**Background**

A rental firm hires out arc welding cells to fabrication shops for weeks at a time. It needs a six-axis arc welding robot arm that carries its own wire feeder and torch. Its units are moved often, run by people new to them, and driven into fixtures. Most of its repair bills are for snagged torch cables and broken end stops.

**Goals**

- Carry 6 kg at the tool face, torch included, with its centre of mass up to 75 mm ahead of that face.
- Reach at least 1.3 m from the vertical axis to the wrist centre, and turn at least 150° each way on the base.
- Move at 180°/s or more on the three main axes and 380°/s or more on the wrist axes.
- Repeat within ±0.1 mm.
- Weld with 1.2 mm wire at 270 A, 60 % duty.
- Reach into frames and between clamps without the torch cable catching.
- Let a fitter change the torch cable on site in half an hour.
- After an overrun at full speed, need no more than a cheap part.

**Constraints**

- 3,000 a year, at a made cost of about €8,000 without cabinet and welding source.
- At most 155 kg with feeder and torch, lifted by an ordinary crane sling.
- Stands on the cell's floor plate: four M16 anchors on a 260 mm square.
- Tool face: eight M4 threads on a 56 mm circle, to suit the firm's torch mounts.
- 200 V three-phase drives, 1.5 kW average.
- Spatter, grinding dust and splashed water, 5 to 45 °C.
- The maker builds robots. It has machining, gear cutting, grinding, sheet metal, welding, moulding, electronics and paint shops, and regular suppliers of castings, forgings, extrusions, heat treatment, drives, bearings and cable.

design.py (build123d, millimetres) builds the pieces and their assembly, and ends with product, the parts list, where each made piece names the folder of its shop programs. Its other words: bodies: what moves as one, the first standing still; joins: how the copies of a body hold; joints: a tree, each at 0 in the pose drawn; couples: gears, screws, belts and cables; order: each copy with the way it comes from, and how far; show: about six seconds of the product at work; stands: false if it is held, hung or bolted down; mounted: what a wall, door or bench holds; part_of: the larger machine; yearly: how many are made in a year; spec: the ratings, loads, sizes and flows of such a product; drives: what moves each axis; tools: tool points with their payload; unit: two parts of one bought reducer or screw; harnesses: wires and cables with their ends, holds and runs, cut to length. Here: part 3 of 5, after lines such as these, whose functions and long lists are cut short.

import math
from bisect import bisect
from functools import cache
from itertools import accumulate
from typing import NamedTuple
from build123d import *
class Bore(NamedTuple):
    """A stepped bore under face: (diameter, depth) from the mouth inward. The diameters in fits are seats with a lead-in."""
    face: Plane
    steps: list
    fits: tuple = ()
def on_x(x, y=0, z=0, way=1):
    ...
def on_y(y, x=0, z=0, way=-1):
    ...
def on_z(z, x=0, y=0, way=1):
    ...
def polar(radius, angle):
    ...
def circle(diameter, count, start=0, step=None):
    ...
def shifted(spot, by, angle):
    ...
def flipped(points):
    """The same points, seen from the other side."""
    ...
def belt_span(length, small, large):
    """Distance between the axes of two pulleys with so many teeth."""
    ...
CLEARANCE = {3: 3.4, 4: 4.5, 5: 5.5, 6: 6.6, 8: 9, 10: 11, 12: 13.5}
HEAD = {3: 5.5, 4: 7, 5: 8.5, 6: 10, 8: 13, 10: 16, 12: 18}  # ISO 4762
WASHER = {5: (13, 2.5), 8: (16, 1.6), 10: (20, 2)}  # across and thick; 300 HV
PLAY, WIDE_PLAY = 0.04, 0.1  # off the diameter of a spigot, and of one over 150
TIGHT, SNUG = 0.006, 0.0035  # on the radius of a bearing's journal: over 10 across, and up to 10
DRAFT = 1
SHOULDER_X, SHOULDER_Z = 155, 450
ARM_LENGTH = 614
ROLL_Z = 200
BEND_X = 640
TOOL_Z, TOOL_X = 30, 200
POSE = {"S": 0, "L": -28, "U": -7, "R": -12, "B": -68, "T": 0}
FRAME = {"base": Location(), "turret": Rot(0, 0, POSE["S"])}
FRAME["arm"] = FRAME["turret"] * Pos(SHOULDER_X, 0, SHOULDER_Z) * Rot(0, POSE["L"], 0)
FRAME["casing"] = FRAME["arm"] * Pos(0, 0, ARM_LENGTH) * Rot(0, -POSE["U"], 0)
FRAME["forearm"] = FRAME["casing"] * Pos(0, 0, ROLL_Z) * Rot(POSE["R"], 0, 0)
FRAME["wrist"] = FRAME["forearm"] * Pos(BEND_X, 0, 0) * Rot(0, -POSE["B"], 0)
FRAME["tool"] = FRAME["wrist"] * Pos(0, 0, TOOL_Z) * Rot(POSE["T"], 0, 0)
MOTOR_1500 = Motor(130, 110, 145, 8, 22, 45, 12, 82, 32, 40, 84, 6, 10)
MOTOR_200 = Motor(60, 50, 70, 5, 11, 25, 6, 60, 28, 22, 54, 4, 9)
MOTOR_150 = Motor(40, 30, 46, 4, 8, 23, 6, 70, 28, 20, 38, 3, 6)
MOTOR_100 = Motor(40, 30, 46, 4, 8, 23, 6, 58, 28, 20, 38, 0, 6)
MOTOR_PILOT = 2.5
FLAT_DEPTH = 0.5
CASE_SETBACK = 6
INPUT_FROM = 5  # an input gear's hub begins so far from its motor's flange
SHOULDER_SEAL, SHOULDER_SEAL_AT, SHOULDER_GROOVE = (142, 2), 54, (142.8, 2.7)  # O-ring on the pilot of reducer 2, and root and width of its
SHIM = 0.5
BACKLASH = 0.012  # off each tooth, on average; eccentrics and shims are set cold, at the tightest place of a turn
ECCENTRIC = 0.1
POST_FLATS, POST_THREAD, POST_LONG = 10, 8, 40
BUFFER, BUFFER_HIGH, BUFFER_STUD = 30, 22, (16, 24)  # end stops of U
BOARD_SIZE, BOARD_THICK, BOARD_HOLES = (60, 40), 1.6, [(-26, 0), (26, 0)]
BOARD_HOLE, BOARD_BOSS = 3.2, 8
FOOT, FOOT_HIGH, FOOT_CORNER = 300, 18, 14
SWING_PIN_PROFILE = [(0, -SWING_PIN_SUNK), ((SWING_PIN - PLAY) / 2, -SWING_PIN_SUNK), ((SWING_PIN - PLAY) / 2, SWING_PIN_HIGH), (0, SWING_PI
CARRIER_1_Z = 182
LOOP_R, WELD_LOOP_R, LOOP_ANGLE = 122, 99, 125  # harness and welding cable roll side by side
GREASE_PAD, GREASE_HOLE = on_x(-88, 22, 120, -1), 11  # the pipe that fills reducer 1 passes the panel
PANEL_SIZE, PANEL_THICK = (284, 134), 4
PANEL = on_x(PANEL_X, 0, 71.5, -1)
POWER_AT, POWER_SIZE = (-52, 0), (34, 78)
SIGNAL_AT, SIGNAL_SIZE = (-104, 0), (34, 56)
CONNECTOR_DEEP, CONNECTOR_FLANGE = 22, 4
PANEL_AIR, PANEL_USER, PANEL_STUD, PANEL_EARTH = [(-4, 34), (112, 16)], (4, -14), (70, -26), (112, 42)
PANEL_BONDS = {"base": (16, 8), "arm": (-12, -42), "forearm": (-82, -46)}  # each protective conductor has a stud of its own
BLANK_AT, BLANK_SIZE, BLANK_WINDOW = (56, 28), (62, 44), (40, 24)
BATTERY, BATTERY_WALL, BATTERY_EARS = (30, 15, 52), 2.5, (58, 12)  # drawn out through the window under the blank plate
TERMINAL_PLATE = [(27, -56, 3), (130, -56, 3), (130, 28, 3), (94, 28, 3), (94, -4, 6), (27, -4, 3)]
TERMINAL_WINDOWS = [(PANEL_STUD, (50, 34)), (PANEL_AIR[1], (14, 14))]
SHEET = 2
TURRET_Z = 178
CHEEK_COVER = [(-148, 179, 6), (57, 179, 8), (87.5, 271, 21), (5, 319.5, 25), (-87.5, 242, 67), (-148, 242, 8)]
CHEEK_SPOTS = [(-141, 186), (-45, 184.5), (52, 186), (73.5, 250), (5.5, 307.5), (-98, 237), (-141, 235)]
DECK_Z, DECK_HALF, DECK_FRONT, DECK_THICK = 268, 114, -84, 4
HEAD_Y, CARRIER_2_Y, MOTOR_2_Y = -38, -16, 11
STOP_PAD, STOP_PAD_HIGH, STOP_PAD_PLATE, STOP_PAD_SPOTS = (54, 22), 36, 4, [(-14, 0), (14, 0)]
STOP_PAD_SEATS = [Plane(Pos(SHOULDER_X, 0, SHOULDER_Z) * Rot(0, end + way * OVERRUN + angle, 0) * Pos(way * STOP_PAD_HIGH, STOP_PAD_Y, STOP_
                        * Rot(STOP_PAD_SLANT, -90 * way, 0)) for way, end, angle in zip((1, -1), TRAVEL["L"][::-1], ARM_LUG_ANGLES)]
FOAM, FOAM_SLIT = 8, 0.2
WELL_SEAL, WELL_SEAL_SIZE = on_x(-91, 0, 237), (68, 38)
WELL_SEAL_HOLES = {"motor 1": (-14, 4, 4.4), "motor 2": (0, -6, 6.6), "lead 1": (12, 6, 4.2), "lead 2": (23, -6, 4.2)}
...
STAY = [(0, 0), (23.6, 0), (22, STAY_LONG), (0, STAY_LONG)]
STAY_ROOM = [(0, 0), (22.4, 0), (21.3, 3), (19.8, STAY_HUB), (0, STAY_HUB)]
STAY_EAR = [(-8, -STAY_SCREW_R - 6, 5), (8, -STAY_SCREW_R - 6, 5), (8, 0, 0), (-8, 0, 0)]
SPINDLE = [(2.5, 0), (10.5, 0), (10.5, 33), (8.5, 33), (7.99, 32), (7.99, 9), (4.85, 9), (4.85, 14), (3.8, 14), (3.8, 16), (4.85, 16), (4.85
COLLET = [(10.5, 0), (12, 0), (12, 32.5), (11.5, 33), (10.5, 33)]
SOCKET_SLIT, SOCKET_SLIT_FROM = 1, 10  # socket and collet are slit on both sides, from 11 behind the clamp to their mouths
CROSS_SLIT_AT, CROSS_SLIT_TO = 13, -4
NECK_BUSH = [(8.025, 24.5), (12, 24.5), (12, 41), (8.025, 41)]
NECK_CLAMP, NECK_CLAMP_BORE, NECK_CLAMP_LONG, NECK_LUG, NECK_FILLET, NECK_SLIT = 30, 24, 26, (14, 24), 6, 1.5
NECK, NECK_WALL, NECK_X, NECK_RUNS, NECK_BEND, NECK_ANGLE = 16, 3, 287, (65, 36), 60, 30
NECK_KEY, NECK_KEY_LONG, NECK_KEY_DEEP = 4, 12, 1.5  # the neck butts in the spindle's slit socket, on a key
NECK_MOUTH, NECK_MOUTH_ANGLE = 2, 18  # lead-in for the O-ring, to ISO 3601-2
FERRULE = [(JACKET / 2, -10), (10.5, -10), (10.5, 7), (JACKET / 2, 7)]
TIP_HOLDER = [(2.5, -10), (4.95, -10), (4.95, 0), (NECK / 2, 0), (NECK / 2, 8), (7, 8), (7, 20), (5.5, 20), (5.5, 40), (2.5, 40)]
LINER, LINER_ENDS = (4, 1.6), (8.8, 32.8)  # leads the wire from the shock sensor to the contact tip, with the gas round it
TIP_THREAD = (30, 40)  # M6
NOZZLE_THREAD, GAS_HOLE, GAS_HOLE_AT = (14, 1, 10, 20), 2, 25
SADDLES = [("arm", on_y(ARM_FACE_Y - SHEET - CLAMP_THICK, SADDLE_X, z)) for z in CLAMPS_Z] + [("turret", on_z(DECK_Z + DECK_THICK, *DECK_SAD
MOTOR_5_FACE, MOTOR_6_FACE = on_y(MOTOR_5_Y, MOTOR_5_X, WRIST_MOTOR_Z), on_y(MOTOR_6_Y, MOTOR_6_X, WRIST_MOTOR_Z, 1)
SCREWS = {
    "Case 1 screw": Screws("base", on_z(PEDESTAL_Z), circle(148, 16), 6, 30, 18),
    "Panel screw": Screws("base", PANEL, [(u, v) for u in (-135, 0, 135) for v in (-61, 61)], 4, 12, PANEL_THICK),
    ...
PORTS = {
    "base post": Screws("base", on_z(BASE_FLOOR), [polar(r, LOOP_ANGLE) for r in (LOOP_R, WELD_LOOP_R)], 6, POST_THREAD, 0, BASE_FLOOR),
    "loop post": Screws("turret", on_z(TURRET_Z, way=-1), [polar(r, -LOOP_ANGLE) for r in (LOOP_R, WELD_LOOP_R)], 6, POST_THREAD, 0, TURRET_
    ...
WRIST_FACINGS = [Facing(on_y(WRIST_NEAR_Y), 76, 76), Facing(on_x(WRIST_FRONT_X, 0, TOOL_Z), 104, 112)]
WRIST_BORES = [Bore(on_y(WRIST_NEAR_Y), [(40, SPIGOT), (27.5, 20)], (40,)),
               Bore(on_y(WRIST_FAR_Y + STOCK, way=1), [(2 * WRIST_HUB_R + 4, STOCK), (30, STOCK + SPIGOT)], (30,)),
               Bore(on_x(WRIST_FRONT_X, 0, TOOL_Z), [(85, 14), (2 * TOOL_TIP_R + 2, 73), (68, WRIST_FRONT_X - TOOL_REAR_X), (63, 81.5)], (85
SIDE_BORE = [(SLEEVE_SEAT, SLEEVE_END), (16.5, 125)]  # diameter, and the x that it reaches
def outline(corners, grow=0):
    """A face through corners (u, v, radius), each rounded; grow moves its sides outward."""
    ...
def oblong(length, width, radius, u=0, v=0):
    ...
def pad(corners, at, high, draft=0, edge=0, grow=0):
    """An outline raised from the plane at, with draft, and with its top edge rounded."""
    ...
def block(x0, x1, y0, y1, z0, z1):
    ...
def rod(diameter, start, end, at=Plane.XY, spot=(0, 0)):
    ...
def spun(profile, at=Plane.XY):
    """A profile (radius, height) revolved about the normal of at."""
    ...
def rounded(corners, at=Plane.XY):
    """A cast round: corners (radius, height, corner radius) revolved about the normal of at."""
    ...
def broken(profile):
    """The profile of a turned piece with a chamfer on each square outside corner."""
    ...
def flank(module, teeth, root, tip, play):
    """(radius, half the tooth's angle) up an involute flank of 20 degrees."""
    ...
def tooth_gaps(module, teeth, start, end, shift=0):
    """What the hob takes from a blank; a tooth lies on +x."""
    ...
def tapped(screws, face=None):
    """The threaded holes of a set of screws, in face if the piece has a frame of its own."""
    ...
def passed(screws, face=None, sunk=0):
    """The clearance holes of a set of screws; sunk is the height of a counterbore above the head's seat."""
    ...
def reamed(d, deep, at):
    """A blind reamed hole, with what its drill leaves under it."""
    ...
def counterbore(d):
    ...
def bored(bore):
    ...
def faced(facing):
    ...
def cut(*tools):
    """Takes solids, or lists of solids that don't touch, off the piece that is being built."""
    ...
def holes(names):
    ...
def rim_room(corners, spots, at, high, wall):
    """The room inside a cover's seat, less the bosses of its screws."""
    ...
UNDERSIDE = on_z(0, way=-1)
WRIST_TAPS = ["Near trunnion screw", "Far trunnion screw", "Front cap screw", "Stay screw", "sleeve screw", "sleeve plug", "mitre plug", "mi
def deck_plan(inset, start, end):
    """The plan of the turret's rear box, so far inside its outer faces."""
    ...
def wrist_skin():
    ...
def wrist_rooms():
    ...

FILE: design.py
def make_wrist_body():
    with BuildPart() as wrist:
        add(wrist_skin())
        cut(*wrist_rooms(), *map(faced, WRIST_FACINGS), *map(bored, WRIST_BORES))
        cut(*(rod(d, -WRIST_HUB_R - 5, end, on_x(0, *SLEEVE_AT)) for d, end in SIDE_BORE), holes(WRIST_TAPS))
    return wrist.part

# ================================================================ die-cast covers: the rim lies on z = 0
def notch(corners, spot, radius, start, end, draft):
    """A U-shaped notch round a screw, open toward the nearest side of the outline."""
    away = outline(corners).outer_wire().closest_points(Vector(*spot))[0] - Vector(*spot)
    at = Plane((*spot, start), x_dir=away, z_dir=(0, 0, 1))
    with BuildPart() as solid:
        for z, r in ((0, radius), (end - start, radius + (end - start) * math.tan(math.radians(draft)))):
            with BuildSketch(at.offset(z)):
                with Locations((10, 0)):
                    SlotCenterToCenter(20, 2 * r)
        loft(ruled=True)
    return solid.part


def cover_skin(corners, spots, deep, draft, edge):
    with BuildPart() as skin:
        add(pad(corners, Plane.XY, deep, draft, edge))
        cut([notch(corners, spot, COVER_NOTCH, COVER_LUG, deep + 1, DRAFT) for spot in spots])
    return skin.part


def cover_room(corners, spots, deep, draft, edge):
    with BuildPart() as room:
        add(pad(corners, Plane.XY, deep - COVER_WALL, draft, edge - COVER_WALL, -COVER_WALL))
        cut([notch(corners, spot, COVER_NOTCH + COVER_WALL, -1, deep, DRAFT) for spot in spots])
    return [room.part, [rod(CLEARANCE[4], 0, COVER_LUG, spot=spot) for spot in spots]]


NEAR_COVER = (PRONG, PRONG_SPOTS, NEAR_COVER_DEEP, 2 * DRAFT, COVER_EDGE)
FAR_COVER = (flipped(PRONG), flipped(PRONG_SPOTS), FAR_COVER_DEEP, 2 * DRAFT, COVER_EDGE)
SIDE_COVER = (SIDE_BOX, SIDE_SPOTS, SIDE_COVER_DEEP, SIDE_COVER_DRAFT, SIDE_COVER_EDGE)
GATE = Plane((*SLEEVE_GATE, 0), x_dir=(*polar(1, SLEEVE_GATE_ANGLE + 90), 0), z_dir=(*polar(1, SLEEVE_GATE_ANGLE), 0))


def sleeve_gate():
    """The outline of the slot in the side cover through which the two sleeves enter."""
    half, high = SLEEVE_GATE_WIDE / 2, SLEEVE_GATE_HIGH
    return [(-half - 4, 0, 0), (half + 4, 0, 0), (half, high, 14), (-half, high, 14)]


def make_cover(sizes, *windows):
    with BuildPart() as cover:
        add(cover_skin(*sizes))
        cut(*cover_room(*sizes), *windows)
    return cover.part


def make_near_cover():
    return make_cover(NEAR_COVER)


def make_far_cover():
    return make_cover(FAR_COVER)


def make_side_cover():
    return make_cover(SIDE_COVER, pad(sleeve_gate(), GATE.offset(-5), 13))


# ================================================================ turned pieces and gears
OUTLET_FACE = Plane((0, OUTLET_R, OUTLET_Z), x_dir=(1, 0, 0), z_dir=(0, *polar(1, 180 - OUTLET_SLOPE))).offset(OUTLET_DEEP)


def make_motor_base():
    with BuildPart() as base:
        add(spun(broken(MOTOR_BASE)))
        cut(passed(SCREWS["Motor base screw"], on_z(MOTOR_BASE_FLANGE, way=-1), 8), passed(SCREWS["Carrier 1 screw"], on_z(CARRIER_1_Z - TURRET_Z)),
            tapped(SCREWS["Motor 1 screw"], on_z(MOTOR_1_Z - TURRET_Z)))
        cut(tapped(PORTS["grease outlet"], on_z(MOTOR_1_Z - TURRET_Z)), rod(OUTLET_WAY, -OUTLET_DEEP, 0, OUTLET_FACE))
    return base.part


def make_ring(profile):
    with BuildPart() as ring:
        add(spun(broken(profile)))
    return ring.part


def make_swing_pin():
    return make_ring(SWING_PIN_PROFILE)


def make_guide_tube():
    with BuildPart() as tube:
        add(rounded(GUIDE_TUBE))
        rear = Plane((0, 0, GUIDE_FLANGE), x_dir=(-1, 0, 0), z_dir=(0, 0, -1))
        cut(passed(SCREWS["Guide screw"], rear), passed(PORTS["coil post"], rear), pad(GUIDE_NOTCH, on_z(-GUIDE_FLANGE).rotated((0, 0, GUIDE_NOTCH_ANGLE)), 2 * GUIDE_FLANGE))
        with BuildSketch():  # notches for the heads of the retainer's screws
            with PolarLocations(RETAINER_CIRCLE / 2 + 3, len(SCREWS["Retainer screw"].spots)):
                SlotCenterToCenter(6, counterbore(3))
        extrude(amount=GUIDE_FLANGE, mode=Mode.SUBTRACT)
    return tube.part


def stay_skin():
    with BuildPart() as skin:
        add([spun(STAY), pad(STAY_EAR, Plane.XY, STAY_FOOT, DRAFT)])
        with BuildSketch(on_z(STAY_LONG)):  # lead-in of the socket
            RegularPolygon(STAY_SOCKET / 2 + STAY_LEAD, 6, major_radius=False)
        extrude(amount=-STAY_LEAD, taper=45, mode=Mode.SUBTRACT)
    return skin.part


def make_swivel_stay():
    with BuildPart() as stay:
        add(stay_skin())
        cut(spun(STAY_ROOM), hexagon(STAY_SOCKET, STAY_HUB, STAY_LONG), rod(CLEARANCE[5], 0, STAY_FOOT, spot=(0, -STAY_SCREW_R)))
    return stay.part


def make_bearing_sleeve():
    with BuildPart() as sleeve:
        add(spun(broken(BEARING_SLEEVE)))
        add(rod(SLEEVE_SEAT - 2 * TIGHT, 0, SLEEVE_END, spot=(ECCENTRIC, 0)), mode=Mode.INTERSECT)
        cut([rod(TURNING_HOLE, -TURNING_DEEP, 1, face) for face in TURNING_FACES])
    return sleeve.part


RING_SPOTS = circle(76, RING_HOLES)
RING_BORE = Bore(on_z(-RING_FLANGE, ECCENTRIC, 0, -1), [(REDUCER_4_PILOT, RING_FLANGE + RING_LONG + 0.5)], (REDUCER_4_PILOT,))


def make_eccentric_ring():
    with BuildPart() as ring:
        add(spun(broken(ECCENTRIC_RING)))
        cut(bored(RING_BORE), [rod(CLEARANCE[4], -RING_FLANGE, 0, spot=spot) for spot in RING_SPOTS])
    return ring.part


def make_bearing_ring():
    with BuildPart() as ring:
        add(spun(broken(BEARING_RING)))
        cut(passed(SCREWS["Bearing ring screw"], Plane.XY))
    return ring.part


def make_roll_shaft():
    with BuildPart() as shaft:
        add(spun(broken(ROLL_SHAFT)))
        with BuildSketch(KEYWAY):  # DIN 6885 keyway
            SlotOverall(KEY_LONG, KEY)
        extrude(amount=KEY, mode=Mode.SUBTRACT)
        cut(tapped(SCREWS["Root screw"], on_z(ROOT_X - ROLL_REAR_X)), tapped(SCREWS["Retainer screw"], on_z(ROLL_END, way=-1)))
        cut(reamed(ROOT_DOWEL, ROOT_DOWEL_DEEP, on_z(ROOT_X - ROLL_REAR_X, *ROOT_DOWEL_AT)))
    return shaft.part


def make_roll_gear():
    with BuildPart() as gear:
        add(spun(broken(ROLL_GEAR)))
        cut(tooth_gaps(ROLL_MODULE, ROLL_TEETH, *ROLL_GEAR_FACE), block(0, KEYWAY_TO, -KEY / 2, KEY / 2, 0, ROLL_GEAR[-1][1]))
        cut([reamed(ROLL_PIN_HOLE, ROLL_PIN_SUNK, on_z(ROLL_GEAR_FACE[1], *spot)) for spot in GEAR_PINS])
    return gear.part


def make_roll_pinion():
    with BuildPart() as pinion:
        add(spun(broken(ROLL_PINION)))
        cut(tooth_gaps(ROLL_MODULE, ROLL_PINION_TEETH, *ROLL_PINION_FACE), passed(SCREWS["Pinion screw"], Plane.XY, 5))
    return pinion.part


def make_roll_retainer():
    with BuildPart() as retainer:
        add(spun(broken(ROLL_RETAINER)))
        cut(passed(SCREWS["Retainer screw"], Plane.XY), *(tapped(s, on_z(s.through)) for s in (SCREWS["Guide screw"], PORTS["coil post"])))
    return retainer.part


def make_roll_cap():
    with BuildPart() as cap:
        add(spun(broken(ROLL_CAP)))
        cut(passed(SCREWS["Roll cap screw"], Plane.XY), [reamed(ROLL_PIN_HOLE, ROLL_PIN_SUNK, on_z(ROLL_CAP[0][1], *spot, -1)) for spot in CAP_PINS])
    return cap.part


def make_rear_plate():
    with BuildPart() as plate:
        add(spun(broken(REAR_PLATE)))
        cut(passed(SCREWS["Bracket screw"], Plane.XY), passed(SCREWS["Rear plate screw"], Plane.XY, 5), tapped(PORTS["roll post"], on_z(REAR_PLATE_THICK)))
    return plate.part


def make_input_cap():
    with BuildPart() as cap:
        add(spun(broken(INPUT_CAP)))
        cut(passed(SCREWS["Spline screw"], on_z(-SPLINE_THICK)), tapped(SCREWS["Bend grease screw"], on_z(INPUT_CAP[4][1])))
    return cap.part


def cross_hole(z, diameter=PIN):
    return rod(diameter, -12, 12, on_x(0, 0, z))


def shaft_flat(radius, start, end):
    return block(radius - FLAT_DEPTH, radius + 1, -radius, radius, start, end)


def make_pulley_shaft(profile, keyway, pin_at):
    with BuildPart() as shaft:
        add(spun(broken(profile)))
        with BuildSketch(keyway):  # DIN 6885 keyway
            SlotOverall(PULLEY_KEY_LONG, PULLEY_KEY)
        extrude(amount=PULLEY_KEY, mode=Mode.SUBTRACT)
        cut(cross_hole(pin_at))
    return shaft.part


def make_bend_shaft():
    return make_pulley_shaft(BEND_SHAFT, BEND_KEYWAY, BEND_SHAFT_PIN)


def make_tool_shaft():
    return make_pulley_shaft(TOOL_SHAFT, PULLEY_KEYWAY, MITRE_PIN - TOOL_SHAFT_FROM)


def make_side_shaft():
    with BuildPart() as shaft:
        add(spun(broken(SIDE_SHAFT)))
        cut(tooth_gaps(TOOL_MODULE, SIDE_TEETH, *SIDE_SHAFT_FACE), cross_hole(MITRE_PIN))
    return shaft.part


def make_tool_flange():
    with BuildPart() as flange:
        add(spun(broken(TOOL_FLANGE)))
        cut(tooth_gaps(TOOL_MODULE, TOOL_TEETH, *TOOL_FLANGE_FACE, TOOL_SHIFT))
        cut(tapped(SCREWS["Mount screw"], on_z(TOOL_X)), reamed(TOOL_PIN, TOOL_PIN_DEEP, on_z(TOOL_X, *TOOL_PIN_AT)))
    return flange.part


def make_front_cap():
    with BuildPart() as cap:
        add(spun(broken(FRONT_CAP)))
        cut(passed(SCREWS["Front cap screw"], Plane.XY, 3))
    return cap.part


def make_near_trunnion():
    with BuildPart() as trunnion:
        add(spun(broken(NEAR_TRUNNION)))
        cut(passed(SCREWS["Near trunnion screw"], Plane.XY, 6))
    return trunnion.part


def make_far_trunnion():
    with BuildPart() as trunnion:
        add(spun(broken(FAR_TRUNNION)))
        cut(passed(SCREWS["Far trunnion screw"], Plane.XY))
    return trunnion.part


def make_torch_mount():
    with BuildPart() as mount:
        add(spun(broken(TORCH_MOUNT)))
        cut(passed(SCREWS["Mount screw"], Plane.XY, 5), tapped(SCREWS["Sensor screw"], on_z(SENSOR_X - TOOL_X)), rod(TOOL_PIN, 0, SENSOR_X - TOOL_X, spot=TOOL_PIN_AT))
    return mount.part


NECK_SCREW_FACE = Plane(on_x(CLAMP_X).location.inverse() * SCREWS["Neck screw"].face.location)


def make_neck_clamp():
    wide, long = NECK_LUG
    with BuildPart() as clamp:
        with BuildSketch() as plan:
            Circle(NECK_CLAMP / 2)
            Rectangle(wide, long, align=(Align.CENTER, Align.MAX))
            fillet(plan.vertices().filter_by(lambda v: -long < v.Y < -1), NECK_FILLET)
            Circle(NECK_CLAMP_BORE / 2, mode=Mode.SUBTRACT)
            Rectangle(NECK_SLIT, long, align=(Align.CENTER, Align.MAX), mode=Mode.SUBTRACT)
        extrude(amount=NECK_CLAMP_LONG)
        cut(tapped(SCREWS["Neck screw"], NECK_SCREW_FACE), passed(SCREWS["Neck screw"], NECK_SCREW_FACE))
        cut(block(-NECK_CLAMP, NECK_CLAMP, -long, CROSS_SLIT_TO, CROSS_SLIT_AT - NECK_SLIT / 2, CROSS_SLIT_AT + NECK_SLIT / 2))
    return clamp.part


NECK_END = Pos(0, -NECK_BEND, NECK_RUNS[0]) * Rot(NECK_ANGLE, 0, 0) * Pos(0, NECK_BEND, NECK_RUNS[1])


def bent_tube(outside, bore, before=0, after=0):
    """A tube along the line of the torch's neck, so much longer at its two ends."""
    with BuildPart() as tube:
        with BuildLine(Plane.YZ):
            straight = Line((0, -before), (0, NECK_RUNS[0]))
            bend = JernArc(straight @ 1, straight % 1, NECK_BEND, NECK_ANGLE)
            Line(bend @ 1, bend @ 1 + (bend % 1) * (NECK_RUNS[1] + after))
        with BuildSketch(Plane.XY.offset(-before)):
            Circle(outside / 2)
            Circle(bore / 2, mode=Mode.SUBTRACT)
        sweep()
    return tube.part


def neck_key():
    """The key in the spindle's socket, in the frame of the neck."""
    with BuildPart() as key:
        with BuildSketch(on_x(NECK / 2 - NECK_KEY_DEEP)):
            SlotOverall(2 * NECK_KEY_LONG, NECK_KEY, rotation=90)
        extrude(amount=NECK_KEY_DEEP + 1)
    return key.part


def make_torch_neck():
    bore = NECK / 2 - NECK_WALL
    with BuildPart() as neck:
        add(bent_tube(NECK, 2 * bore))
        cut(neck_key(), spun([(0, 0), (bore + NECK_MOUTH * math.tan(math.radians(NECK_MOUTH_ANGLE)), 0), (bore, NECK_MOUTH), (0, NECK_MOUTH)]))
    return neck.part


def make_neck_bush():
    return make_ring(NECK_BUSH)


def make_neck_ferrule():
    return make_fitting(FERRULE)


def make_tip_holder():
    with BuildPart() as holder:
        add(spun(broken(TIP_HOLDER)))
        cut(rod(6, *TIP_THREAD), cross_hole(GAS_HOLE_AT, GAS_HOLE))
    return holder.part


# ================================================================ sheet pieces: the underside lies on z = 0
def make_plate(corners, thick, spots, screw, *cutouts):
    with BuildPart() as plate:
        with BuildSketch():
            add(outline(corners))
            with Locations(*spots):
                Circle(CLEARANCE[screw] / 2, mode=Mode.SUBTRACT)
        extrude(amount=thick)
        cut(*cutouts)
    return plate.part


PANEL_TAPS = [SCREWS["Connector screw"], SCREWS["Blank screw"], SCREWS["Terminal plate screw"], PORTS["panel air"], PORTS["panel user"], PORTS["panel earth"],
              PORTS["panel bond"]._replace(spots=list(PANEL_BONDS.values())),
              SCREWS["Battery screw"]._replace(spots=[(BLANK_AT[0] - u, BLANK_AT[1] + v) for u, v in SCREWS["Battery screw"].spots])]
TERMINAL_TAPS = [PORTS["panel stud"], PORTS["panel gas"]]
DECK_TAPS = [PORTS["deck stud"], SCREWS["Deck saddle screw"]._replace(spots=[(DECK_SADDLE[0] + u, DECK_SADDLE[1] + v) for u, v in SADDLE_SPOTS])]
PLATE_TAPS = [SCREWS["Motor 5 screw"]]
CLAMP_TAPS = [SCREWS["Lower saddle screw"]._replace(spots=[(SADDLE_X - ARM_MID + u, v) for u, v in SADDLE_SPOTS])]


def make_connector_panel():
    windows = [pad(oblong(*size, 2, *at), Plane.XY, PANEL_THICK) for at, size in ((POWER_AT, POWER_SIZE), (SIGNAL_AT, SIGNAL_SIZE), (BLANK_AT, BLANK_WINDOW), *TERMINAL_WINDOWS)]
    windows.append(rod(GREASE_HOLE, 0, PANEL_THICK, spot=tuple(PANEL.to_local_coords(GREASE_PAD.origin))[:2]))
    return make_plate(oblong(*PANEL_SIZE, 4), PANEL_THICK, SCREWS["Panel screw"].spots, 4, windows, *(tapped(s, on_z(PANEL_THICK)) for s in PANEL_TAPS))


def make_terminal_plate():
    return make_plate(TERMINAL_PLATE, PANEL_THICK, SCREWS["Terminal plate screw"].spots, 4, *(tapped(s, on_z(PANEL_THICK)) for s in TERMINAL_TAPS))


def make_foam_seal(corners, cables, edge):
    """A foam block with a hole (u, v, diameter) for each cable, slit down to the edge."""
    with BuildPart() as seal:
        with BuildSketch():
            add(outline(corners))
            for u, v, diameter in cables:
                with Locations((u, v)):
                    Circle(diameter / 2, mode=Mode.SUBTRACT)
                    Rectangle(FOAM_SLIT, v - edge, align=(Align.CENTER, Align.MAX), mode=Mode.SUBTRACT)
        extrude(amount=FOAM)
    return seal.part


def make_well_seal():
    return make_foam_seal(oblong(*WELL_SEAL_SIZE, 0), WELL_SEAL_HOLES.values(), -WELL_SEAL_SIZE[1] / 2)


def make_gate_seal():
    return make_foam_seal(sleeve_gate(), [(u, SIDE_Y - SLEEVE_Y, d) for u, d in GATE_HOLES], 0)


def make_blank_plate():
    return make_plate(oblong(*BLANK_SIZE, 3), SHEET, [(u - BLANK_AT[0], v - BLANK_AT[1]) for u, v in SCREWS["Blank screw"].spots], 4)


def make_deck_cover():
    with BuildPart() as cover:
        add(deck_plan(1, 0, DECK_THICK))
        cut(passed(SCREWS["Deck screw"], Plane.XY), *(tapped(s, on_z(DECK_THICK)) for s in DECK_TAPS))
    return cover.part


def make_cheek_cover():
    return make_plate(CHEEK_COVER, SHEET, CHEEK_SPOTS, 4)


def make_arm_cover():
    half = (CLAMPS_Z[1] - CLAMPS_Z[0]) / 2
    return make_plate(oblong(*ARM_COVER, 4), SHEET, [(u, at + v) for at in (-half, half) for u, v in CLAMP_SPOTS + CLAMP_TAPS[0].spots], 5)


def make_clamp_plate():
    return make_plate(oblong(*CLAMP_PLATE, 3), CLAMP_THICK, CLAMP_SPOTS + SPARE_SPOTS, 5, tapped(CLAMP_TAPS[0], on_z(CLAMP_THICK)))


def make_motor_plate():
    with BuildPart() as plate:
        with BuildSketch():
            add(outline(MOTOR_PLATE + flipped(MOTOR_PLATE)[::-1]))
            Circle(MOTOR_100.pilot / 2 + 0.25, mode=Mode.SUBTRACT)
            with Locations(*PLATE_SPOTS):  # slots that tension the belt
                SlotCenterToCenter(PLATE_SLIDE, CLEARANCE[4], mode=Mode.SUBTRACT)
        extrude(amount=PLATE_THICK)
        cut(tapped(SCREWS["Motor 5 screw"], on_z(PLATE_THICK)))
    return plate.part


def make_cover_gasket():
    return make_plate(PRONG, GASKET, PRONG_SPOTS, 4, rim_room(PRONG, PRONG_SPOTS, Plane.XY, GASKET, PRONG_RIM))


def make_saddle():
    foot, crown = SADDLE_BEND
    r, end = BUSH / 2, SADDLE_LONG / 2
    half = [(r, SADDLE_HIGH, crown), (r, 0, foot + SHEET), (end, 0, 0), (end, SHEET, 0), (r + SHEET, SHEET, foot), (r + SHEET, SADDLE_HIGH + SHEET, crown + SHEET)]
    with BuildPart() as saddle:
        with BuildSketch(Plane.XZ):
            add(outline(half + [(-u, v, radius) for u, v, radius in half[::-1]]))
        extrude(amount=SADDLE_WIDE / 2, both=True)
        cut(passed(SCREWS["Lower saddle screw"], Plane.XY))
    return saddle.part


def make_feeder_bracket():
    web, tip = BRACKET_Y
    t, r = BRACKET_THICK, BRACKET_BEND
    with BuildPart() as bracket:
        with BuildSketch():
            add(outline([(FEEDER_X, BRACKET_FORK_Y, 0), (FEEDER_X, web, r + t), (BRACKET_X, web, r + t), (BRACKET_X, tip, 0),
                         (BRACKET_X - t, tip, 0), (BRACKET_X - t, web + t, r), (FEEDER_X + t, web + t, r), (FEEDER_X + t, BRACKET_FORK_Y, 0)]))
        extrude(amount=BRACKET_HIGH / 2, both=True)
        with BuildSketch(on_x(FEEDER_X)):
            SlotCenterPoint((BRACKET_FORK_Y, 0), (0, 0), BRACKET_FORK)
        extrude(amount=t, mode=Mode.SUBTRACT)
        cut(rod(BRACKET_HOLE, BRACKET_X - t, BRACKET_X, on_x(0)), passed(SCREWS["Bracket screw"], on_x(CASING_REAR, way=-1)), passed(SCREWS["Feeder screw"], on_x(FEEDER_X)))
        cut([rod(KEY_HOLE, 0, t, on_x(FEEDER_X), spot) for spot in SCREWS["Bracket screw"].spots])
    return bracket.part


def make_encoder_board():
    with BuildPart() as board:
        with BuildSketch():
            Rectangle(*BOARD_SIZE)
            with Locations(*BOARD_HOLES):
                Circle(BOARD_HOLE / 2, mode=Mode.SUBTRACT)
        extrude(amount=BOARD_THICK)
    return board.part


# ================================================================ bought parts
def hexagon(flats, start, end):
    return pad([(*p, 0) for p in circle(flats / math.cos(math.pi / 6), 6)], on_z(start), end - start)


@cache
def make_screw(d, length, washer=0):
    with BuildPart() as screw:
        add(spun([(0, -length), (0.39 * d, -length), (d / 2, 0.11 * d - length), (d / 2, 0), (HEAD[d] / 2, 0), (HEAD[d] / 2, 0.9 * d), (0.45 * HEAD[d], d), (0, d)]))
        if washer:
            add(rod(WASHER[d][0], -washer, 0))
        cut(hexagon(0.8 * d, 0.45 * d, d))
    return screw.part


def make_fitting(profile, flats=0, start=0, end=0):
    """A round bought part, with a hexagon between two heights."""
    with BuildPart() as fitting:
        add(spun(profile))
        if flats:
            add(hexagon(flats, start, end))
    return fitting.part


def make_bolt(d, length):
    return make_fitting([(0, -length), (0.4 * d, -length), (d / 2, 0.1 * d - length), (d / 2, 1), (0, 1)], HEAD[d], 0, 2 * d / 3)


def make_tube(bore, outside, long):
    return make_fitting([(bore / 2, 0), (outside / 2, 0), (outside / 2, long), (bore / 2, long)])


def make_inner_ring(bore, outside, wide):
    return make_tube(bore, bore + 0.32 * (outside - bore), wide)


def make_outer_ring(bore, outside, wide):
    return make_tube(bore + 0.32 * (outside - bore) + 0.1, outside, wide)


def make_lip_seal(shaft, outside, wide):
    """Its lip and open side, at z = 0, look at the grease."""
    r, R, wall = shaft / 2, outside / 2, min(1.5, wide / 4)
    return make_fitting([(r, 1), (r + wall, 1), (r + wall + 0.5, wide - wall), (R - wall, wide - wall), (R - wall, 0), (R, 0), (R, wide), (r + 0.8, wide), (r, 2)])


def make_cable_bush():
    end, waist = BUSH_LONG / 2, SADDLE_WIDE / 4
    with BuildPart() as bush:
        with BuildSketch(Plane.XZ):
            with BuildLine():
                Polyline((BUSH_MOUTH / 2, -end), (BUSH / 2, -end), (BUSH / 2, end), (BUSH_MOUTH / 2, end))
                Line((BUSH_BORE / 2, -waist), (BUSH_BORE / 2, waist))
                for side in (-1, 1):
                    TangentArc((BUSH_BORE / 2, side * waist), (BUSH_MOUTH / 2, side * end), tangent=(0, side))
            make_face()
        revolve()
    return bush.part


def make_stop_pad(start, end, hole, edge=0):
    """The steel plate of a stop pad, or the urethane that is bonded to it."""
    with BuildPart() as layer:
        with BuildSketch(on_z(start)):
            SlotOverall(*STOP_PAD)
            with Locations(*STOP_PAD_SPOTS):
                Circle(hole / 2, mode=Mode.SUBTRACT)
        extrude(amount=end - start)
        if edge:
            fillet(layer.faces().sort_by(Axis.Z)[-1].outer_wire().edges(), edge)
    return layer.part


def make_bond_nut():
    with BuildPart() as nut:
        add(hexagon(POST_FLATS, 0, 3))
        cut(rod(6, 0, 3))
    return nut.part


def make_neck_liner():
    return bent_tube(*LINER, *LINER_ENDS)


def make_o_ring(bore, cord):
    with BuildPart() as ring:
        Torus((bore + cord) / 2, cord / 2)
    return ring.part


def make_set_screw(d, length):
    with BuildPart() as screw:
        add(rod(d, -length, 0))
        cut(hexagon(d / 2, -min(d / 2, length - 1.5), 0))
    return screw.part


def make_plug():
    with BuildPart() as plug:
        add(spun([(0, -6), (5, -6), (5, 0), (7, 0), (7, 3), (0, 3)]))
        cut(hexagon(5, -2, 3))
    return plug.part


def make_post():
    return make_fitting([(0, -POST_THREAD), (3, -POST_THREAD), (3, 1), (0, 1)], POST_FLATS, 0, POST_LONG)


def make_clamp(bore, outside, wide, stem, d, long):
    """A hinged ring on a hexagon stem; the cable runs along x."""
    with BuildPart() as clamp:
        add(make_fitting([(0, -long), (d / 2, -long), (d / 2, 1), (0, 1)], HEAD[d], 0, stem - bore / 2 - 0.2))
        add(rod(outside, -wide / 2, wide / 2, on_x(0, 0, stem)))
        cut(rod(bore, -wide / 2, wide / 2, on_x(0, 0, stem)))
    return clamp.part


def make_bond_stud():
    with BuildPart() as stud:
        add(make_fitting([(0, -POST_THREAD), (3, -POST_THREAD), (3, 1), (2, 1), (2, 10), (0, 10)], POST_FLATS, 0, 4))
        add(hexagon(7, 5.5, 8.5))  # nut on the cable lug
    return stud.part


def make_buffer_stud():
    d, long = BUFFER_STUD
    with BuildPart() as stud:
        add([rod(d, -long, 0), rod(d + 4, 0, BUFFER_HIGH)])
        cut(hexagon(10, BUFFER_HIGH - 8, BUFFER_HIGH))
    return stud.part


def make_grease_pipe(long):
    """An extension pipe with a cone nipple or a vent cap at its end."""
    return make_fitting([(3, -8), (5, -8), (5, long), (2.5, long + 6), (3.3, long + 9), (2, long + 12), (0, long + 12), (0, long - 1), (3, long - 1)], 12, long - 2, long + 4)


def make_terminal_boot():
    """It is stretched 5 % over the terminal's insulator, and covers stud, nut and lug; the cable leaves along x."""
    with BuildPart() as boot:
        add(rounded([(0, 1, 0), (17, 1, 0), (17, 35, 6), (0, 35, 0)]))
        add(rod(30, 0, 48, on_x(0, 0, 17)))
        cut(rod(26.6, 0, 31), rod(26, 0, 48, on_x(0, 0, 17)))
    return boot.part


def make_battery_box():
    wide, high, deep = BATTERY
    with BuildPart() as box:
        add(pad(oblong(wide, high, 7), Plane.XY, deep + BATTERY_WALL - PANEL_THICK, grow=BATTERY_WALL))
        add(pad(oblong(*BATTERY_EARS, 3), Plane.XY, BATTERY_WALL))
        cut(make_battery(), passed(SCREWS["Battery screw"], Plane.XY))
    return box.part


def make_battery():
    with BuildPart() as battery:
        add(pad(oblong(*BATTERY[:2], 7), on_z(-PANEL_THICK), BATTERY[2]))
    return battery.part

def make_grommet():
    with BuildPart() as grommet:
        add(rod(CROSS_WAY_D, -FOAM, 0))
        cut([rod(d, -FOAM, 0, spot=spot) for *spot, d in GROMMET_HOLES.values()])
    return grommet.part


def make_anchor():
    # All four are needed against the tipping moment. Each goes on into the floor, and ends here at the foot's underside
    return make_fitting([(0, -FOOT_HIGH), (8, -FOOT_HIGH), (8, 0), (15, 0), (15, 3), (8, 3), (8, 23), (7, 24), (0, 24)], 24, 3, 16)


def make_air_port():
    with BuildPart() as port:
        add(make_fitting([(0, -16), (5, -16), (5, -10), (6, -10), (6, 0), (7, 0), (7, 1), (5.5, 1), (5.5, 14), (0, 14)], 13, 1, 7))
        cut(rod(4, -16, 14))
    return port.part


def make_user_socket():
    return make_fitting([(0, -10), (8, -10), (8, 0), (9, 0), (9, 1), (6, 1), (6, 14), (4.5, 14), (4.5, 5), (0, 5)], 18, 1, 4)


def make_weld_terminal():
    with BuildPart() as terminal:
        add(spun([(0, -30), (4, -30), (4, -18), (7, -18), (7, -10), (8, -10), (8, 0), (14, 0), (14, 7), (9, 10), (4, 10), (4, 22), (0, 22)]))
        add([hexagon(13, -28, -21), hexagon(13, 13, 20)])  # nuts on the cable lugs
    return terminal.part


def make_earth_stud():
    with BuildPart() as stud:
        add(make_fitting([(0, -19), (3, -19), (3, -10), (6, -10), (6, 1), (3, 1), (3, 14), (0, 14)], 17, 0, 5))
        add([hexagon(10, -16.5, -11.5), hexagon(10, 6.5, 11.5)])  # nuts on the cable lugs
    return stud.part


def make_connector(wide, high):
    with BuildPart() as connector:
        add(pad(oblong(wide + 4, high + 26, 10), Plane.XY, CONNECTOR_FLANGE))
        add(pad(oblong(wide - 1, high - 1, 4), on_z(-14), 14 + CONNECTOR_DEEP))
        add(rod(6, -wide / 2 - 5, wide / 2 + 5, on_x(0, 0, 14)))  # pins of the locking lever
        cut(pad(oblong(wide - 8, high - 8, 2), on_z(8), CONNECTOR_DEEP), [rod(CLEARANCE[4], 0, CONNECTOR_FLANGE, spot=(0, way * (high / 2 + 7))) for way in (-1, 1)])
    return connector.part


def motor_frame(motor, start, end):
    """A length of a motor's ribbed frame, fluted at the corners for the screws."""
    with BuildPart() as frame:
        with BuildSketch(Plane.XY.offset(start)):
            Rectangle(motor.square, motor.square)
            Circle(motor.circle / 2 - 1, mode=Mode.INTERSECT)
            with Locations(*circle(motor.circle, 4, 45)):
                Circle(HEAD[motor.screw] / 2 + 1, mode=Mode.SUBTRACT)
            with Locations(*[(way * motor.square / 2, k * motor.square / 8)[::turn] for way in (-1, 1) for k in (-1, 1) for turn in (-1, 1)]):
                Circle(motor.square / 25, mode=Mode.SUBTRACT)
        extrude(amount=end - start)
    return frame.part


def make_stator(motor):
    end = motor.flange + motor.stator
    with BuildPart() as stator:
        with BuildSketch():
            Rectangle(motor.square, motor.square)
            Circle(motor.circle / 2 + 1.2 * motor.screw, mode=Mode.INTERSECT)
            with Locations(*circle(motor.circle, 4, 45)):
                Circle(CLEARANCE[motor.screw] / 2, mode=Mode.SUBTRACT)
        extrude(amount=motor.flange)
        add([rod(motor.pilot - PLAY, -MOTOR_PILOT, 0), motor_frame(motor, motor.flange, end)])
        cut(rod(motor.shaft + 0.1, -MOTOR_PILOT, end), rod(0.55 * motor.square, motor.flange + 6, end - 6))
    return stator.part


def make_rotor(motor):
    end, r = motor.flange + motor.stator, motor.shaft / 2
    with BuildPart() as rotor:
        add(rod(motor.shaft, -motor.reach, end + motor.brake + 8))
        add(rod(0.55 * motor.square - 1.5, motor.flange + 6.2, end - 6.2))  # magnets
        add(rod(0.6 * motor.square, end + 4, end + 8))  # brake disc
        add(rod(0.6 * motor.cap, end + motor.brake + 6, end + motor.brake + 8))  # code disc
        if motor.key:
            add(block(0, r + 0.4 * motor.key, -motor.key / 2, motor.key / 2, 3 - motor.reach, -8))
        else:
            cut(shaft_flat(r, -motor.reach, -6))
        if motor.large:
            cut(rod(5, -motor.reach, 14 - motor.reach))
    return rotor.part


def make_brake(motor):
    start = motor.flange + motor.stator
    with BuildPart() as brake:
        add(motor_frame(motor, start, start + motor.brake))
        cut(rod(motor.shaft + 2, start, start + motor.brake), rod(0.6 * motor.square + 2, start + 3.5, start + 8.5))
    return brake.part


def sockets(motor):
    """The mouths of a motor's power and encoder sockets, or the outlets of its leads, and the way that they look."""
    start, side = motor.flange + motor.stator + motor.brake, motor.square / 2
    if motor.large:
        x = side + (16 if motor is MOTOR_1500 else 13)
        return (x, 12, start + 2), (x, -12, start + 2), (0, 0, -1)
    if motor is MOTOR_150:
        return (side + 3.5, 11, start + 2), (side + 3.5, -11, start + 2), (0, 0, -1)
    return (side + motor.socket, 8, start + 8), (side + motor.socket, -8, start + 8), (1, 0, 0)


def make_encoder(motor):
    start, r = motor.flange + motor.stator + motor.brake, motor.cap / 2
    with BuildPart() as encoder:
        add(spun([(0, start), (r, start), (r - 1, start + motor.encoder - 4), (r - 5, start + motor.encoder), (0, start + motor.encoder)]))
        half = min(23, 0.35 * motor.circle - HEAD[motor.screw] / 2)
        add(block(0, (sockets(motor)[0][0] if motor.large else motor.square / 2) + motor.socket, -half, half, start + 2, start + 0.7 * motor.encoder))
        cut(rod(0.6 * motor.cap + 4, start, start + 10))
    return encoder.part


def make_reducer_case(reducer, screws, capped=False):
    end = reducer.length - CASE_SETBACK
    with BuildPart() as case:
        add([rod(reducer.pilot - PLAY, CASE_SETBACK, end), rod(reducer.rim, reducer.flange_from, reducer.flange_to)])
        if capped:
            add(rod(reducer.carrier + 4, end, reducer.length + 3))
            cut([rod(20, end, reducer.length + 3, spot=spot) for spot in circle(92, 4, 45)])
            root, wide = SHOULDER_GROOVE
            cut(Pos(0, 0, SHOULDER_SEAL_AT - wide / 2) * make_tube(root, reducer.rim, wide))
        cut(rod(reducer.carrier + 0.1, 0, reducer.length + 1), screws)
    return case.part


def make_reducer_carrier(reducer, screws):
    with BuildPart() as carrier:
        add(rod(reducer.carrier - PLAY, 0, reducer.length))
        cut(rod(reducer.bore, 0, reducer.length), tapped(screws, UNDERSIDE))
    return carrier.part


def keyed_bore(motor, start, end):
    return rod(motor.shaft, start, end) + block(0, motor.shaft / 2 + 0.45 * motor.key, -motor.key / 2, motor.key / 2, start, end)


def make_input_gear(reducer, motor, end):
    r = reducer.bore / 2 - 1
    with BuildPart() as gear:
        add(rod(2 * r, -end, -INPUT_FROM))
        cut(tooth_gaps(2 * r / 20, 18, -end, 9 - end), keyed_bore(motor, -motor.reach, 0), rod(CLEARANCE[5], -end, 0), rod(counterbore(5), -end, -motor.reach - 6))
    return gear.part


def make_roll_unit_housing():
    flange, end = REDUCER_4_X - MOTOR_4_X, PINION_X - MOTOR_4_X - 4
    with BuildPart() as housing:
        add([rod(REDUCER_4_RIM, -flange, 0), rod(REDUCER_4_PILOT - PLAY, -end, -flange)])
        cut(rod(MOTOR_200.pilot, -3, 0), rod(44.1, -end, 0), tapped(SCREWS["Motor 4 screw"], Plane.XY), passed(SCREWS["Reducer 4 screw"], on_z(-flange - RING_FLANGE), 5))
    return housing.part


def make_roll_unit_output():
    face = MOTOR_4_X - PINION_X
    with BuildPart() as output:
        add([rod(44, face, -6), rod(16 - PLAY, face - 3, face)])
        cut(rod(42, face + 10, -6), rod(12, face + 5, -6), tapped(SCREWS["Pinion screw"], on_z(face, way=-1)))
    return output.part


def make_roll_unit_generator():
    with BuildPart() as generator:
        add([rod(41.6, -15, -6), rod(22, -MOTOR_200.reach - GENERATOR_WEB, -15)])
        cut(keyed_bore(MOTOR_200, -MOTOR_200.reach, -6), passed(SCREWS["Input 4 screw"], on_z(-MOTOR_200.reach, way=-1)))
    return generator.part


def make_circular_spline():
    with BuildPart() as spline:
        add(make_tube(43.6, SPLINE_D - PLAY, SPLINE_THICK))
        cut(passed(SCREWS["Spline screw"], Plane.XY))
    return spline.part


def make_flexspline():
    with BuildPart() as cup:
        add(spun([(5.5, 0), (13.6, 0), (13.6, CUP_BOSS - 0.6), (21.6, CUP_BOSS - 0.6), (21.6, 27.5), (21, 27.5), (21, CUP_BOSS), (5.5, CUP_BOSS)]))
        cut([rod(CLEARANCE[5], 0, CUP_BOSS, spot=spot) for spot in SCREWS["Far trunnion screw"].spots])
    return cup.part


def make_wave_generator():
    start, end = SPLINE_Y - BEND_SHAFT_Y, FLEXSPLINE_Y + CUP_SET_LONG - BEND_SHAFT_Y
    with BuildPart() as generator:
        add(spun([(4, start), (20.8, start), (20.8, start + 6), (9, start + 6), (9, end), (4, end)]))
        cut(cross_hole(BEND_SHAFT_PIN))
    return generator.part


def make_mitre_gear():
    """The apex of the pitch cone is the origin."""
    s, m, r = math.sqrt(0.5), MITRE_MODULE, MITRE_MODULE * MITRE_TEETH / 2
    side = flank(m, MITRE_TEETH / s, r / s - 1.6 * m, r / s + m, BACKLASH)
    heel = [Vector(u * s, v, 2 * r - u * s) for u, v in [polar(rho, -a) for rho, a in side] + [polar(rho, a) for rho, a in side[::-1]]]
    tooth = Solid.make_loft([Wire.make_polygon([p * f for p in heel]) for f in (MITRE_TOE, 0.99)], True)
    root = (r - 1.25 * m * s, r + 1.25 * m * s)
    with BuildPart() as gear:
        add(spun([(4, 0.68 * root[1]), (0.68 * root[0], 0.68 * root[1]), root, (10, 15), (8, 15), (8, MITRE_BACK - 0.5), (5.75, MITRE_BACK - 0.5), (5.75, MITRE_BACK), (4, MITRE_BACK)]))
        add([Rot(0, 0, 360 * k / MITRE_TEETH) * tooth for k in range(MITRE_TEETH)])
        cut(cross_hole(MITRE_PIN))
    return gear.part


def pitch_radius(teeth):
    return teeth * BELT_PITCH / (2 * math.pi)


def make_pulley(teeth, belt, hub, hub_end, screw_at, key=0, flanged=True):
    r, half = pitch_radius(teeth) - BELT_LAND, (belt + 1) / 2
    groove = [(r - 1.15 * depth, math.degrees((u + math.copysign(0.12, u)) / pitch_radius(teeth))) for u, depth in BELT_TOOTH]
    rim = Wire.make_polygon([(*polar(radius, a + 360 * k / teeth), -half) for k in range(teeth) for radius, a in groove])
    with BuildPart() as pulley:
        extrude(Face(rim), amount=2 * half, dir=(0, 0, 1))
        if hub:
            add(rod(hub, hub_end, -half))
        if flanged:
            add([rod(2 * r + 4, -half - 1, -half), rod(2 * r + 4, half, half + 1)])
        cut(rod(MOTOR_100.shaft, hub_end, half + 1), rod(3, 0, r + 3, on_x(0, 0, screw_at)))
        if key:
            cut(block(0, PULLEY_KEY_TOP + 0.2, -key / 2, key / 2, hub_end, half + 1))
    return pulley.part


def belt_layout(belt, turned):
    """Span, radii and slant of a belt, and how far along it the large pulley, turned by so many degrees, has a groove."""
    span, r1, r2 = belt_span(*belt[:3]), pitch_radius(belt[1]), pitch_radius(belt[2])
    slant = math.asin((r1 - r2) / span)
    return span, r1, r2, slant, span * math.cos(slant) + (math.pi / 2 - slant - math.radians(turned)) * r2


def make_belt(belt, turned):
    span, r1, r2, slant, first = belt_layout(belt, turned)
    run, wrap = span * math.cos(slant), r2 * (math.pi - 2 * slant)

    def point(s, h):
        s %= belt[0]
        if s < run + wrap:
            a, past, x, r = math.pi / 2 - slant - max(s - run, 0) / r2, min(s - run, 0), span, r2
        else:
            a, past, x, r = slant - math.pi / 2 - max(s - 2 * run - wrap, 0) / r1, min(s - 2 * run - wrap, 0), 0, r1
        return Vector(x + (r + h) * math.cos(a) + past * math.sin(a), (r + h) * math.sin(a) - past * math.cos(a), -belt[3] / 2)

    a, b, c, d, e, f = [point(s, BELT_BACK) for s in (0, run, run + wrap / 2, run + wrap, 2 * run + wrap, (2 * run + wrap + belt[0]) / 2)]
    back = Wire([Edge.make_line(a, b), Edge.make_three_point_arc(b, c, d), Edge.make_line(d, e), Edge.make_three_point_arc(e, f, a)])
    teeth = Wire.make_polygon([point(first + k * BELT_PITCH + u, -BELT_LAND - depth) for k in range(belt[0] // BELT_PITCH) for u, depth in BELT_TOOTH])
    with BuildPart() as loop:
        extrude(Face(back, [teeth]), amount=belt[3], dir=(0, 0, 1))
    return loop.part


def make_key(wide, long):
    with BuildPart() as key:
        with BuildSketch():
            SlotOverall(long, wide)
        extrude(amount=wide)
    return key.part


def make_sensor_foot():
    with BuildPart() as foot:
        add([rod(80, 0, SENSOR_FOOT), rod(SENSOR_SPIGOT - PLAY, -SENSOR_SPIGOT_LONG, 0)])
        cut(rod(MOUNT_BORE, -SENSOR_SPIGOT_LONG, SENSOR_FOOT), passed(SCREWS["Sensor screw"], Plane.XY))
        with BuildSketch(on_z(0, *TOOL_PIN_AT)):  # the spigot centres the foot, so the dowel lies in a radial slot
            SlotCenterToCenter(1, TOOL_PIN + 0.02, rotation=90)
        extrude(amount=SENSOR_FOOT - 0.5, mode=Mode.SUBTRACT)
    return foot.part


def make_sensor_body():
    with BuildPart() as body:
        add(spun(SENSOR))
        cut(rod(COUPLING_THREAD[0], 0, COUPLING_THREAD[2]), [rod(8.5, 22, 34, spot=spot) for spot in SENSOR_SCREWS])
        add([rod(HEAD[3], 31, 34, spot=spot) for spot in SENSOR_SCREWS])  # the screws that close its housing
    return body.part


def socket_slits():
    return [block(-SOCKET_SLIT / 2, SOCKET_SLIT / 2, *sorted((side * (NECK / 2 - 1), side * NECK)), SOCKET_SLIT_FROM, COLLET[-1][1]) for side in (-1, 1)]


def make_sensor_spindle():
    with BuildPart() as spindle:
        add(spun(SPINDLE))
        add(Pos(0, 0, NECK_X - BOOT_X) * neck_key())
        split(bisect_by=Plane.XY)
        cut(socket_slits())
    return spindle.part


def make_sensor_collet():
    with BuildPart() as collet:
        add(spun(COLLET))
        cut(socket_slits())
    return collet.part


def make_torch_coupling():
    d, _, long = COUPLING_THREAD
    return make_fitting([(0, -long), (d / 2, -long), (d / 2, 0), (11, 0), (11, COUPLING_LONG), (0, COUPLING_LONG)], 24, 0, 12)


def make_swivel_pin():
    with BuildPart() as pin:
        add([make_torch_coupling(), rod(COUPLING_THREAD[0], COUPLING_LONG, SWIVEL_PIN_LONG)])
    return pin.part


def make_swivel_housing():
    with BuildPart() as housing:
        add(hexagon(SWIVEL_FLATS, COUPLING_LONG + 0.1, SWIVEL_LONG))
        cut(rod(COUPLING_THREAD[0] + 0.1, 0, SWIVEL_PIN_LONG + 0.1))
    return housing.part


def make_feeder_body():
    left, right, low, _, _, deep = FEEDER_BOX
    hub, (long, wide, thick) = FEED_ROLL[-1][1], FEED_LEVER
    pivots = [shifted(spot, long, angle) for spot, angle in zip(FEED_ROLLS[2:], FEED_LEVER_ANGLES)]
    with BuildPart() as body:
        add(pad(FEEDER_OUTLINE, FEEDER_SIDE.offset(left), right - left))
        fillet(body.faces().sort_by(Axis.X)[0].edges(), 5)
        cut(pad(FEEDER_CHAMBER, FEEDER_SIDE.offset(FEEDER_FLOOR), right - FEEDER_FLOOR))
        add([rod(FEED_PIN, FEEDER_FLOOR, hub + thick, FEEDER_SIDE, spot) for spot in FEED_ROLLS[:2] + pivots])
        add([rod(34, -FEEDER_NOSE, 0), rod(16, deep, deep + 22)])  # torch coupling and wire inlet
        add([rod(6, *ends) for ends in ((19, 27), (49, 63), (85, 93))] + [block(FEEDER_FLOOR, 0, -2, 2, 52, 60)])  # wire guides
        add([rod(12, 0, 10, on_y(low, u, w)) for u, w in FEEDER_PORTS])
        cut(block(*FEEDER_BAR_BOX))
        cut(tapped(SCREWS["Feeder screw"], FEEDER_FRONT), rod(COUPLING_THREAD[0], -FEEDER_NOSE, COUPLING_THREAD[2] - FEEDER_NOSE), rod(LINER[1], 0, deep + 22))
        cut(rod(2 * (FEEDER_GUARD_R + FEEDER_BAR_THICK), -100, 100, on_y(0, *FEEDER_GUARD_AT)))
    return body.part


def make_feeder_terminal():
    d, long = FEEDER_LUG_SIZE
    with BuildPart() as terminal:
        add([block(*FEEDER_BAR_BOX), rod(d, 0, long, FEEDER_LUG)])
    return terminal.part


def make_feeder_frame():
    guard, (low, high) = on_y(0, *FEEDER_GUARD_AT, 1), (corner[0] for corner in FEEDER_FRAME[:2])
    with BuildPart() as frame:
        with BuildSketch(FEEDER_SIDE.offset(FEEDER_BOX[1])):
            add(outline(FEEDER_FRAME))
            add(outline(FEEDER_FRAME, -FEEDER_BAR), mode=Mode.SUBTRACT)
        extrude(amount=FEEDER_BAR_THICK)
        add([rod(2 * (FEEDER_GUARD_R + FEEDER_BAR_THICK), v, v + FEEDER_BAR, guard) for v in (low, high - FEEDER_BAR)])
        cut(rod(2 * FEEDER_GUARD_R, low, high, guard))
    return frame.part


def make_feed_roll(profile):
    with BuildPart() as roll:
        add(spun(profile))
        cut(tooth_gaps(FEED_MODULE, FEED_TEETH, *FEED_GEAR_FACE))
    return roll.part


def make_feed_lever():
    long, wide, thick = FEED_LEVER
    with BuildPart() as lever:
        with BuildSketch():
            with Locations((long / 2, 0)):
                SlotCenterToCenter(long, wide)
            with Locations((long, 0)):
                Circle(FEED_PIN / 2, mode=Mode.SUBTRACT)
        extrude(amount=thick)
        add(rod(FEED_PIN, FEEDER_FLOOR + 1 - FEED_ROLL[-1][1], 0))
    return lever.part


def make_feeder_motor():
    with BuildPart() as motor:
        add(spun(FEEDER_MOTOR, on_y(0, *FEEDER_MOTOR_AT, 1)))
    return motor.part


def make_feeder_guard():
    with BuildPart() as guard:
        add(rounded(FEEDER_GUARD, on_y(0, *FEEDER_GUARD_AT, 1)))
        cut(make_feeder_motor())
    return guard.part


# ================================================================ where the pieces sit
def seat(link, plane, turn=0):
    return FRAME[link] * plane.location * Rot(0, 0, turn)


def seats(screws, lift=0):
    return [seat(screws.link, screws.face) * Pos(*spot, lift) for spot in screws.spots]


def screwed(name):
    screws = SCREWS[name]
    screw = make_bolt(screws.d, screws.length) if screws.hexagon else make_screw(screws.d, screws.length, screws.washer)
    return [seat(screws.link, screws.face, CLOCKED.get(name, 0)) * Pos(*spot, screws.grip + screws.washer) * screw for spot in screws.spots]


def ports(*names):
    return [place for name in names for place in seats(PORTS[name], PORTS[name].grip)]


def meshing(toward, teeth, pinion_teeth):
    """How far a pinion that lies in the direction toward is turned, so that its teeth fall into the wheel's gaps."""
    return toward * (1 + teeth / pinion_teeth) + 180 + 180 / pinion_teeth


def belt_seats(belt, motor_x, y, driven):
    """The places of a belt and of its motor's pulley, and the driven pulley's angle in the belt's plane."""
    place = seat("forearm", Plane((motor_x, y, WRIST_MOTOR_Z), x_dir=(BEND_X - motor_x, 0, -WRIST_MOTOR_Z), z_dir=(0, math.copysign(1, y), 0)))
    along = (place.inverse() * driven).x_axis.direction
    turned = math.degrees(math.atan2(along.Y, along.X))
    _, r1, _, slant, first = belt_layout(belt, turned)
    return place, place * Rot(0, 0, 90 - math.degrees(slant + first / r1)), turned


FLIP, ACROSS = Rot(180, 0, 0), Rot(0, 90, 0)
CLOCKED = {"Pinion screw": meshing(math.degrees(math.atan2(-PINION_DROP, PINION_Y)) - POSE["R"], ROLL_TEETH, ROLL_PINION_TEETH) + POSE["R"]}
SIDE_TURN = meshing(math.degrees(math.atan2(-TOOL_Z, SIDE_SHAFT_Y)) - POSE["T"], TOOL_TEETH, SIDE_TEETH) + POSE["T"]
AT_PINION = seat("casing", SCREWS["Pinion screw"].face, CLOCKED["Pinion screw"])
AT_ROLL = seat("forearm", on_x(ROLL_REAR_X))
AT_SIDE = seat("wrist", on_x(0, SIDE_SHAFT_Y), SIDE_TURN)
AT_MITRE = seat("wrist", on_y(SIDE_SHAFT_Y), 180 / MITRE_TEETH + 180 - SIDE_TURN)
AT_BEND = seat("forearm", on_y(BEND_SHAFT_Y, BEND_X, 0, 1), 180)
AT_TOOL_PULLEY = AT_MITRE * Pos(0, 0, SIDE_SHAFT_Y - TOOL_BELT_Y)
ON_KEY = Pos(PULLEY_KEY_TOP - SHAFT_R + FLAT_DEPTH, 0, 0)
AT_BEND_PULLEY = AT_BEND * Pos(0, 0, BEND_BELT_Y - BEND_SHAFT_Y)
AT_BEND_BELT, AT_PULLEY_5, BEND_TURN = belt_seats(BEND_BELT, MOTOR_5_X, BEND_BELT_Y, AT_BEND_PULLEY)
AT_TOOL_BELT, AT_PULLEY_6, TOOL_TURN = belt_seats(TOOL_BELT, MOTOR_6_X, TOOL_BELT_Y, AT_TOOL_PULLEY)
AT_MOTOR = {1: seat("turret", SCREWS["Motor 1 screw"].face, 180), 2: seat("turret", SCREWS["Motor 2 screw"].face, 180),
            3: seat("casing", SCREWS["Motor 3 screw"].face, 90), 4: seat("casing", SCREWS["Motor 4 screw"].face, 180),
            5: seat("forearm", MOTOR_5_FACE, 180), 6: seat("forearm", MOTOR_6_FACE, 180)}
AT_ROTOR = {**AT_MOTOR, 5: AT_PULLEY_5 * Pos(0, 0, MOTOR_5_Y - BEND_BELT_Y) * FLIP, 6: AT_PULLEY_6 * Pos(0, 0, TOOL_BELT_Y - MOTOR_6_Y) * FLIP}
AT_REDUCER = {1: seat("turret", on_z(CARRIER_1_Z, way=-1)), 2: seat("turret", on_y(CARRIER_2_Y, SHOULDER_X, SHOULDER_Z)), 3: seat("arm", on_y(CARRIER_3_Y, 0, ARM_LENGTH, 1))}
AT_NEAR_TRUNNION, AT_FAR_TRUNNION = (seat("wrist", SCREWS[f"{side} trunnion screw"].face) for side in ("Near", "Far"))
AT_SPLINE = seat("forearm", SCREWS["Spline screw"].face)
AT_CUP_END = seat("forearm", on_y(FLEXSPLINE_Y + CUP_SET_LONG, BEND_X, 0, 1))
AT_PANEL = seat("base", PANEL.offset(PANEL_THICK))
AT_EARTH = AT_PANEL * Pos(*PANEL_EARTH)
AT_FEEDER = seat("casing", on_x(FEEDER_X, 0, ROLL_Z, -1))
AT_FEED_ROLL = [AT_FEEDER * FEEDER_SIDE.location * Pos(*spot) for spot in FEED_ROLLS]
AT_NECK_END = seat("tool", on_x(NECK_X)) * NECK_END
AT_BEARING = {"Roll bearing": [AT_ROLL, seat("forearm", on_x(ROLL_FRONT_X))],
              "Near bend bearing": [seat("forearm", on_y(NEAR_Y - TRUNNION_LIP, BEND_X))],
              "Far bend bearing": [seat("forearm", on_y(FAR_TIP_Y + TRUNNION_LIP, BEND_X, 0, 1))],
              "Front tool bearing": [seat("tool", on_x(TOOL_FRONT_X))], "Rear tool bearing": [seat("tool", on_x(TOOL_REAR_X))],
              "Side shaft bearing": [AT_SIDE * Pos(0, 0, x) for x in SIDE_BEARING_X],
              "Input bearing": [AT_NEAR_TRUNNION * Pos(0, 0, 3), AT_NEAR_TRUNNION * Pos(0, 0, 14)],
              "Generator bearing": [AT_CUP_END * Pos(0, 0, SHIM)], "Pilot bearing": [AT_BEND]}
AT_LOOP = [place * Rot(0, 0, way * (LOOP_ANGLE - 90)) for name, way in (("base post", 1), ("loop post", -1)) for place in ports(name)]
AT_CLAMP = {**{name: [place * Rot(0, 0, 90)] for name, place in zip(("Sleeve clamp", "Elbow clamp", "Hose clamp"), ports("arm post"))},
            **{name: [place * Rot(0, 0, SIDE_POST_ANGLE)] for name, place in zip(("Tall elbow clamp", "Tall hose clamp"), ports("side post"))},
            "Tall sleeve clamp": ports("cheek post"),
            "Loop clamp": AT_LOOP[::2], "Weld clamp": AT_LOOP[1::2],
            "Coil clamp": [ports("roll post")[0] * Rot(0, 0, COIL_LEAD)], "Tall coil clamp": [ports("coil post")[0] * Rot(0, 0, 90 - COIL_ANGLES[1])]}
AT_AIR, AT_USER, AT_STUD = ports("panel air", "panel gas", "casing air"), ports("panel user", "casing user"), ports("panel stud", "deck stud")
AT_BOND, AT_BUFFER = ports("base bond", "arm bond", "forearm bond", "panel bond"), ports("elbow buffer")
AT_PAD = [seat("turret", face) for face in STOP_PAD_SEATS]
AT_BUSH = [seat(*where) * Pos(0, 0, SADDLE_HIGH / 2) * Rot(90, 0, 0) for where in SADDLES]
AT_INPUT_SEAL = [AT_NEAR_TRUNNION * Pos(0, 0, INPUT_SEAL_AT["trunnion"]), AT_SPLINE * Pos(0, 0, SPLINE_THICK + INPUT_SEAL_AT["cap"])]
AT_BATTERY = seat("base", SCREWS["Battery screw"].face)
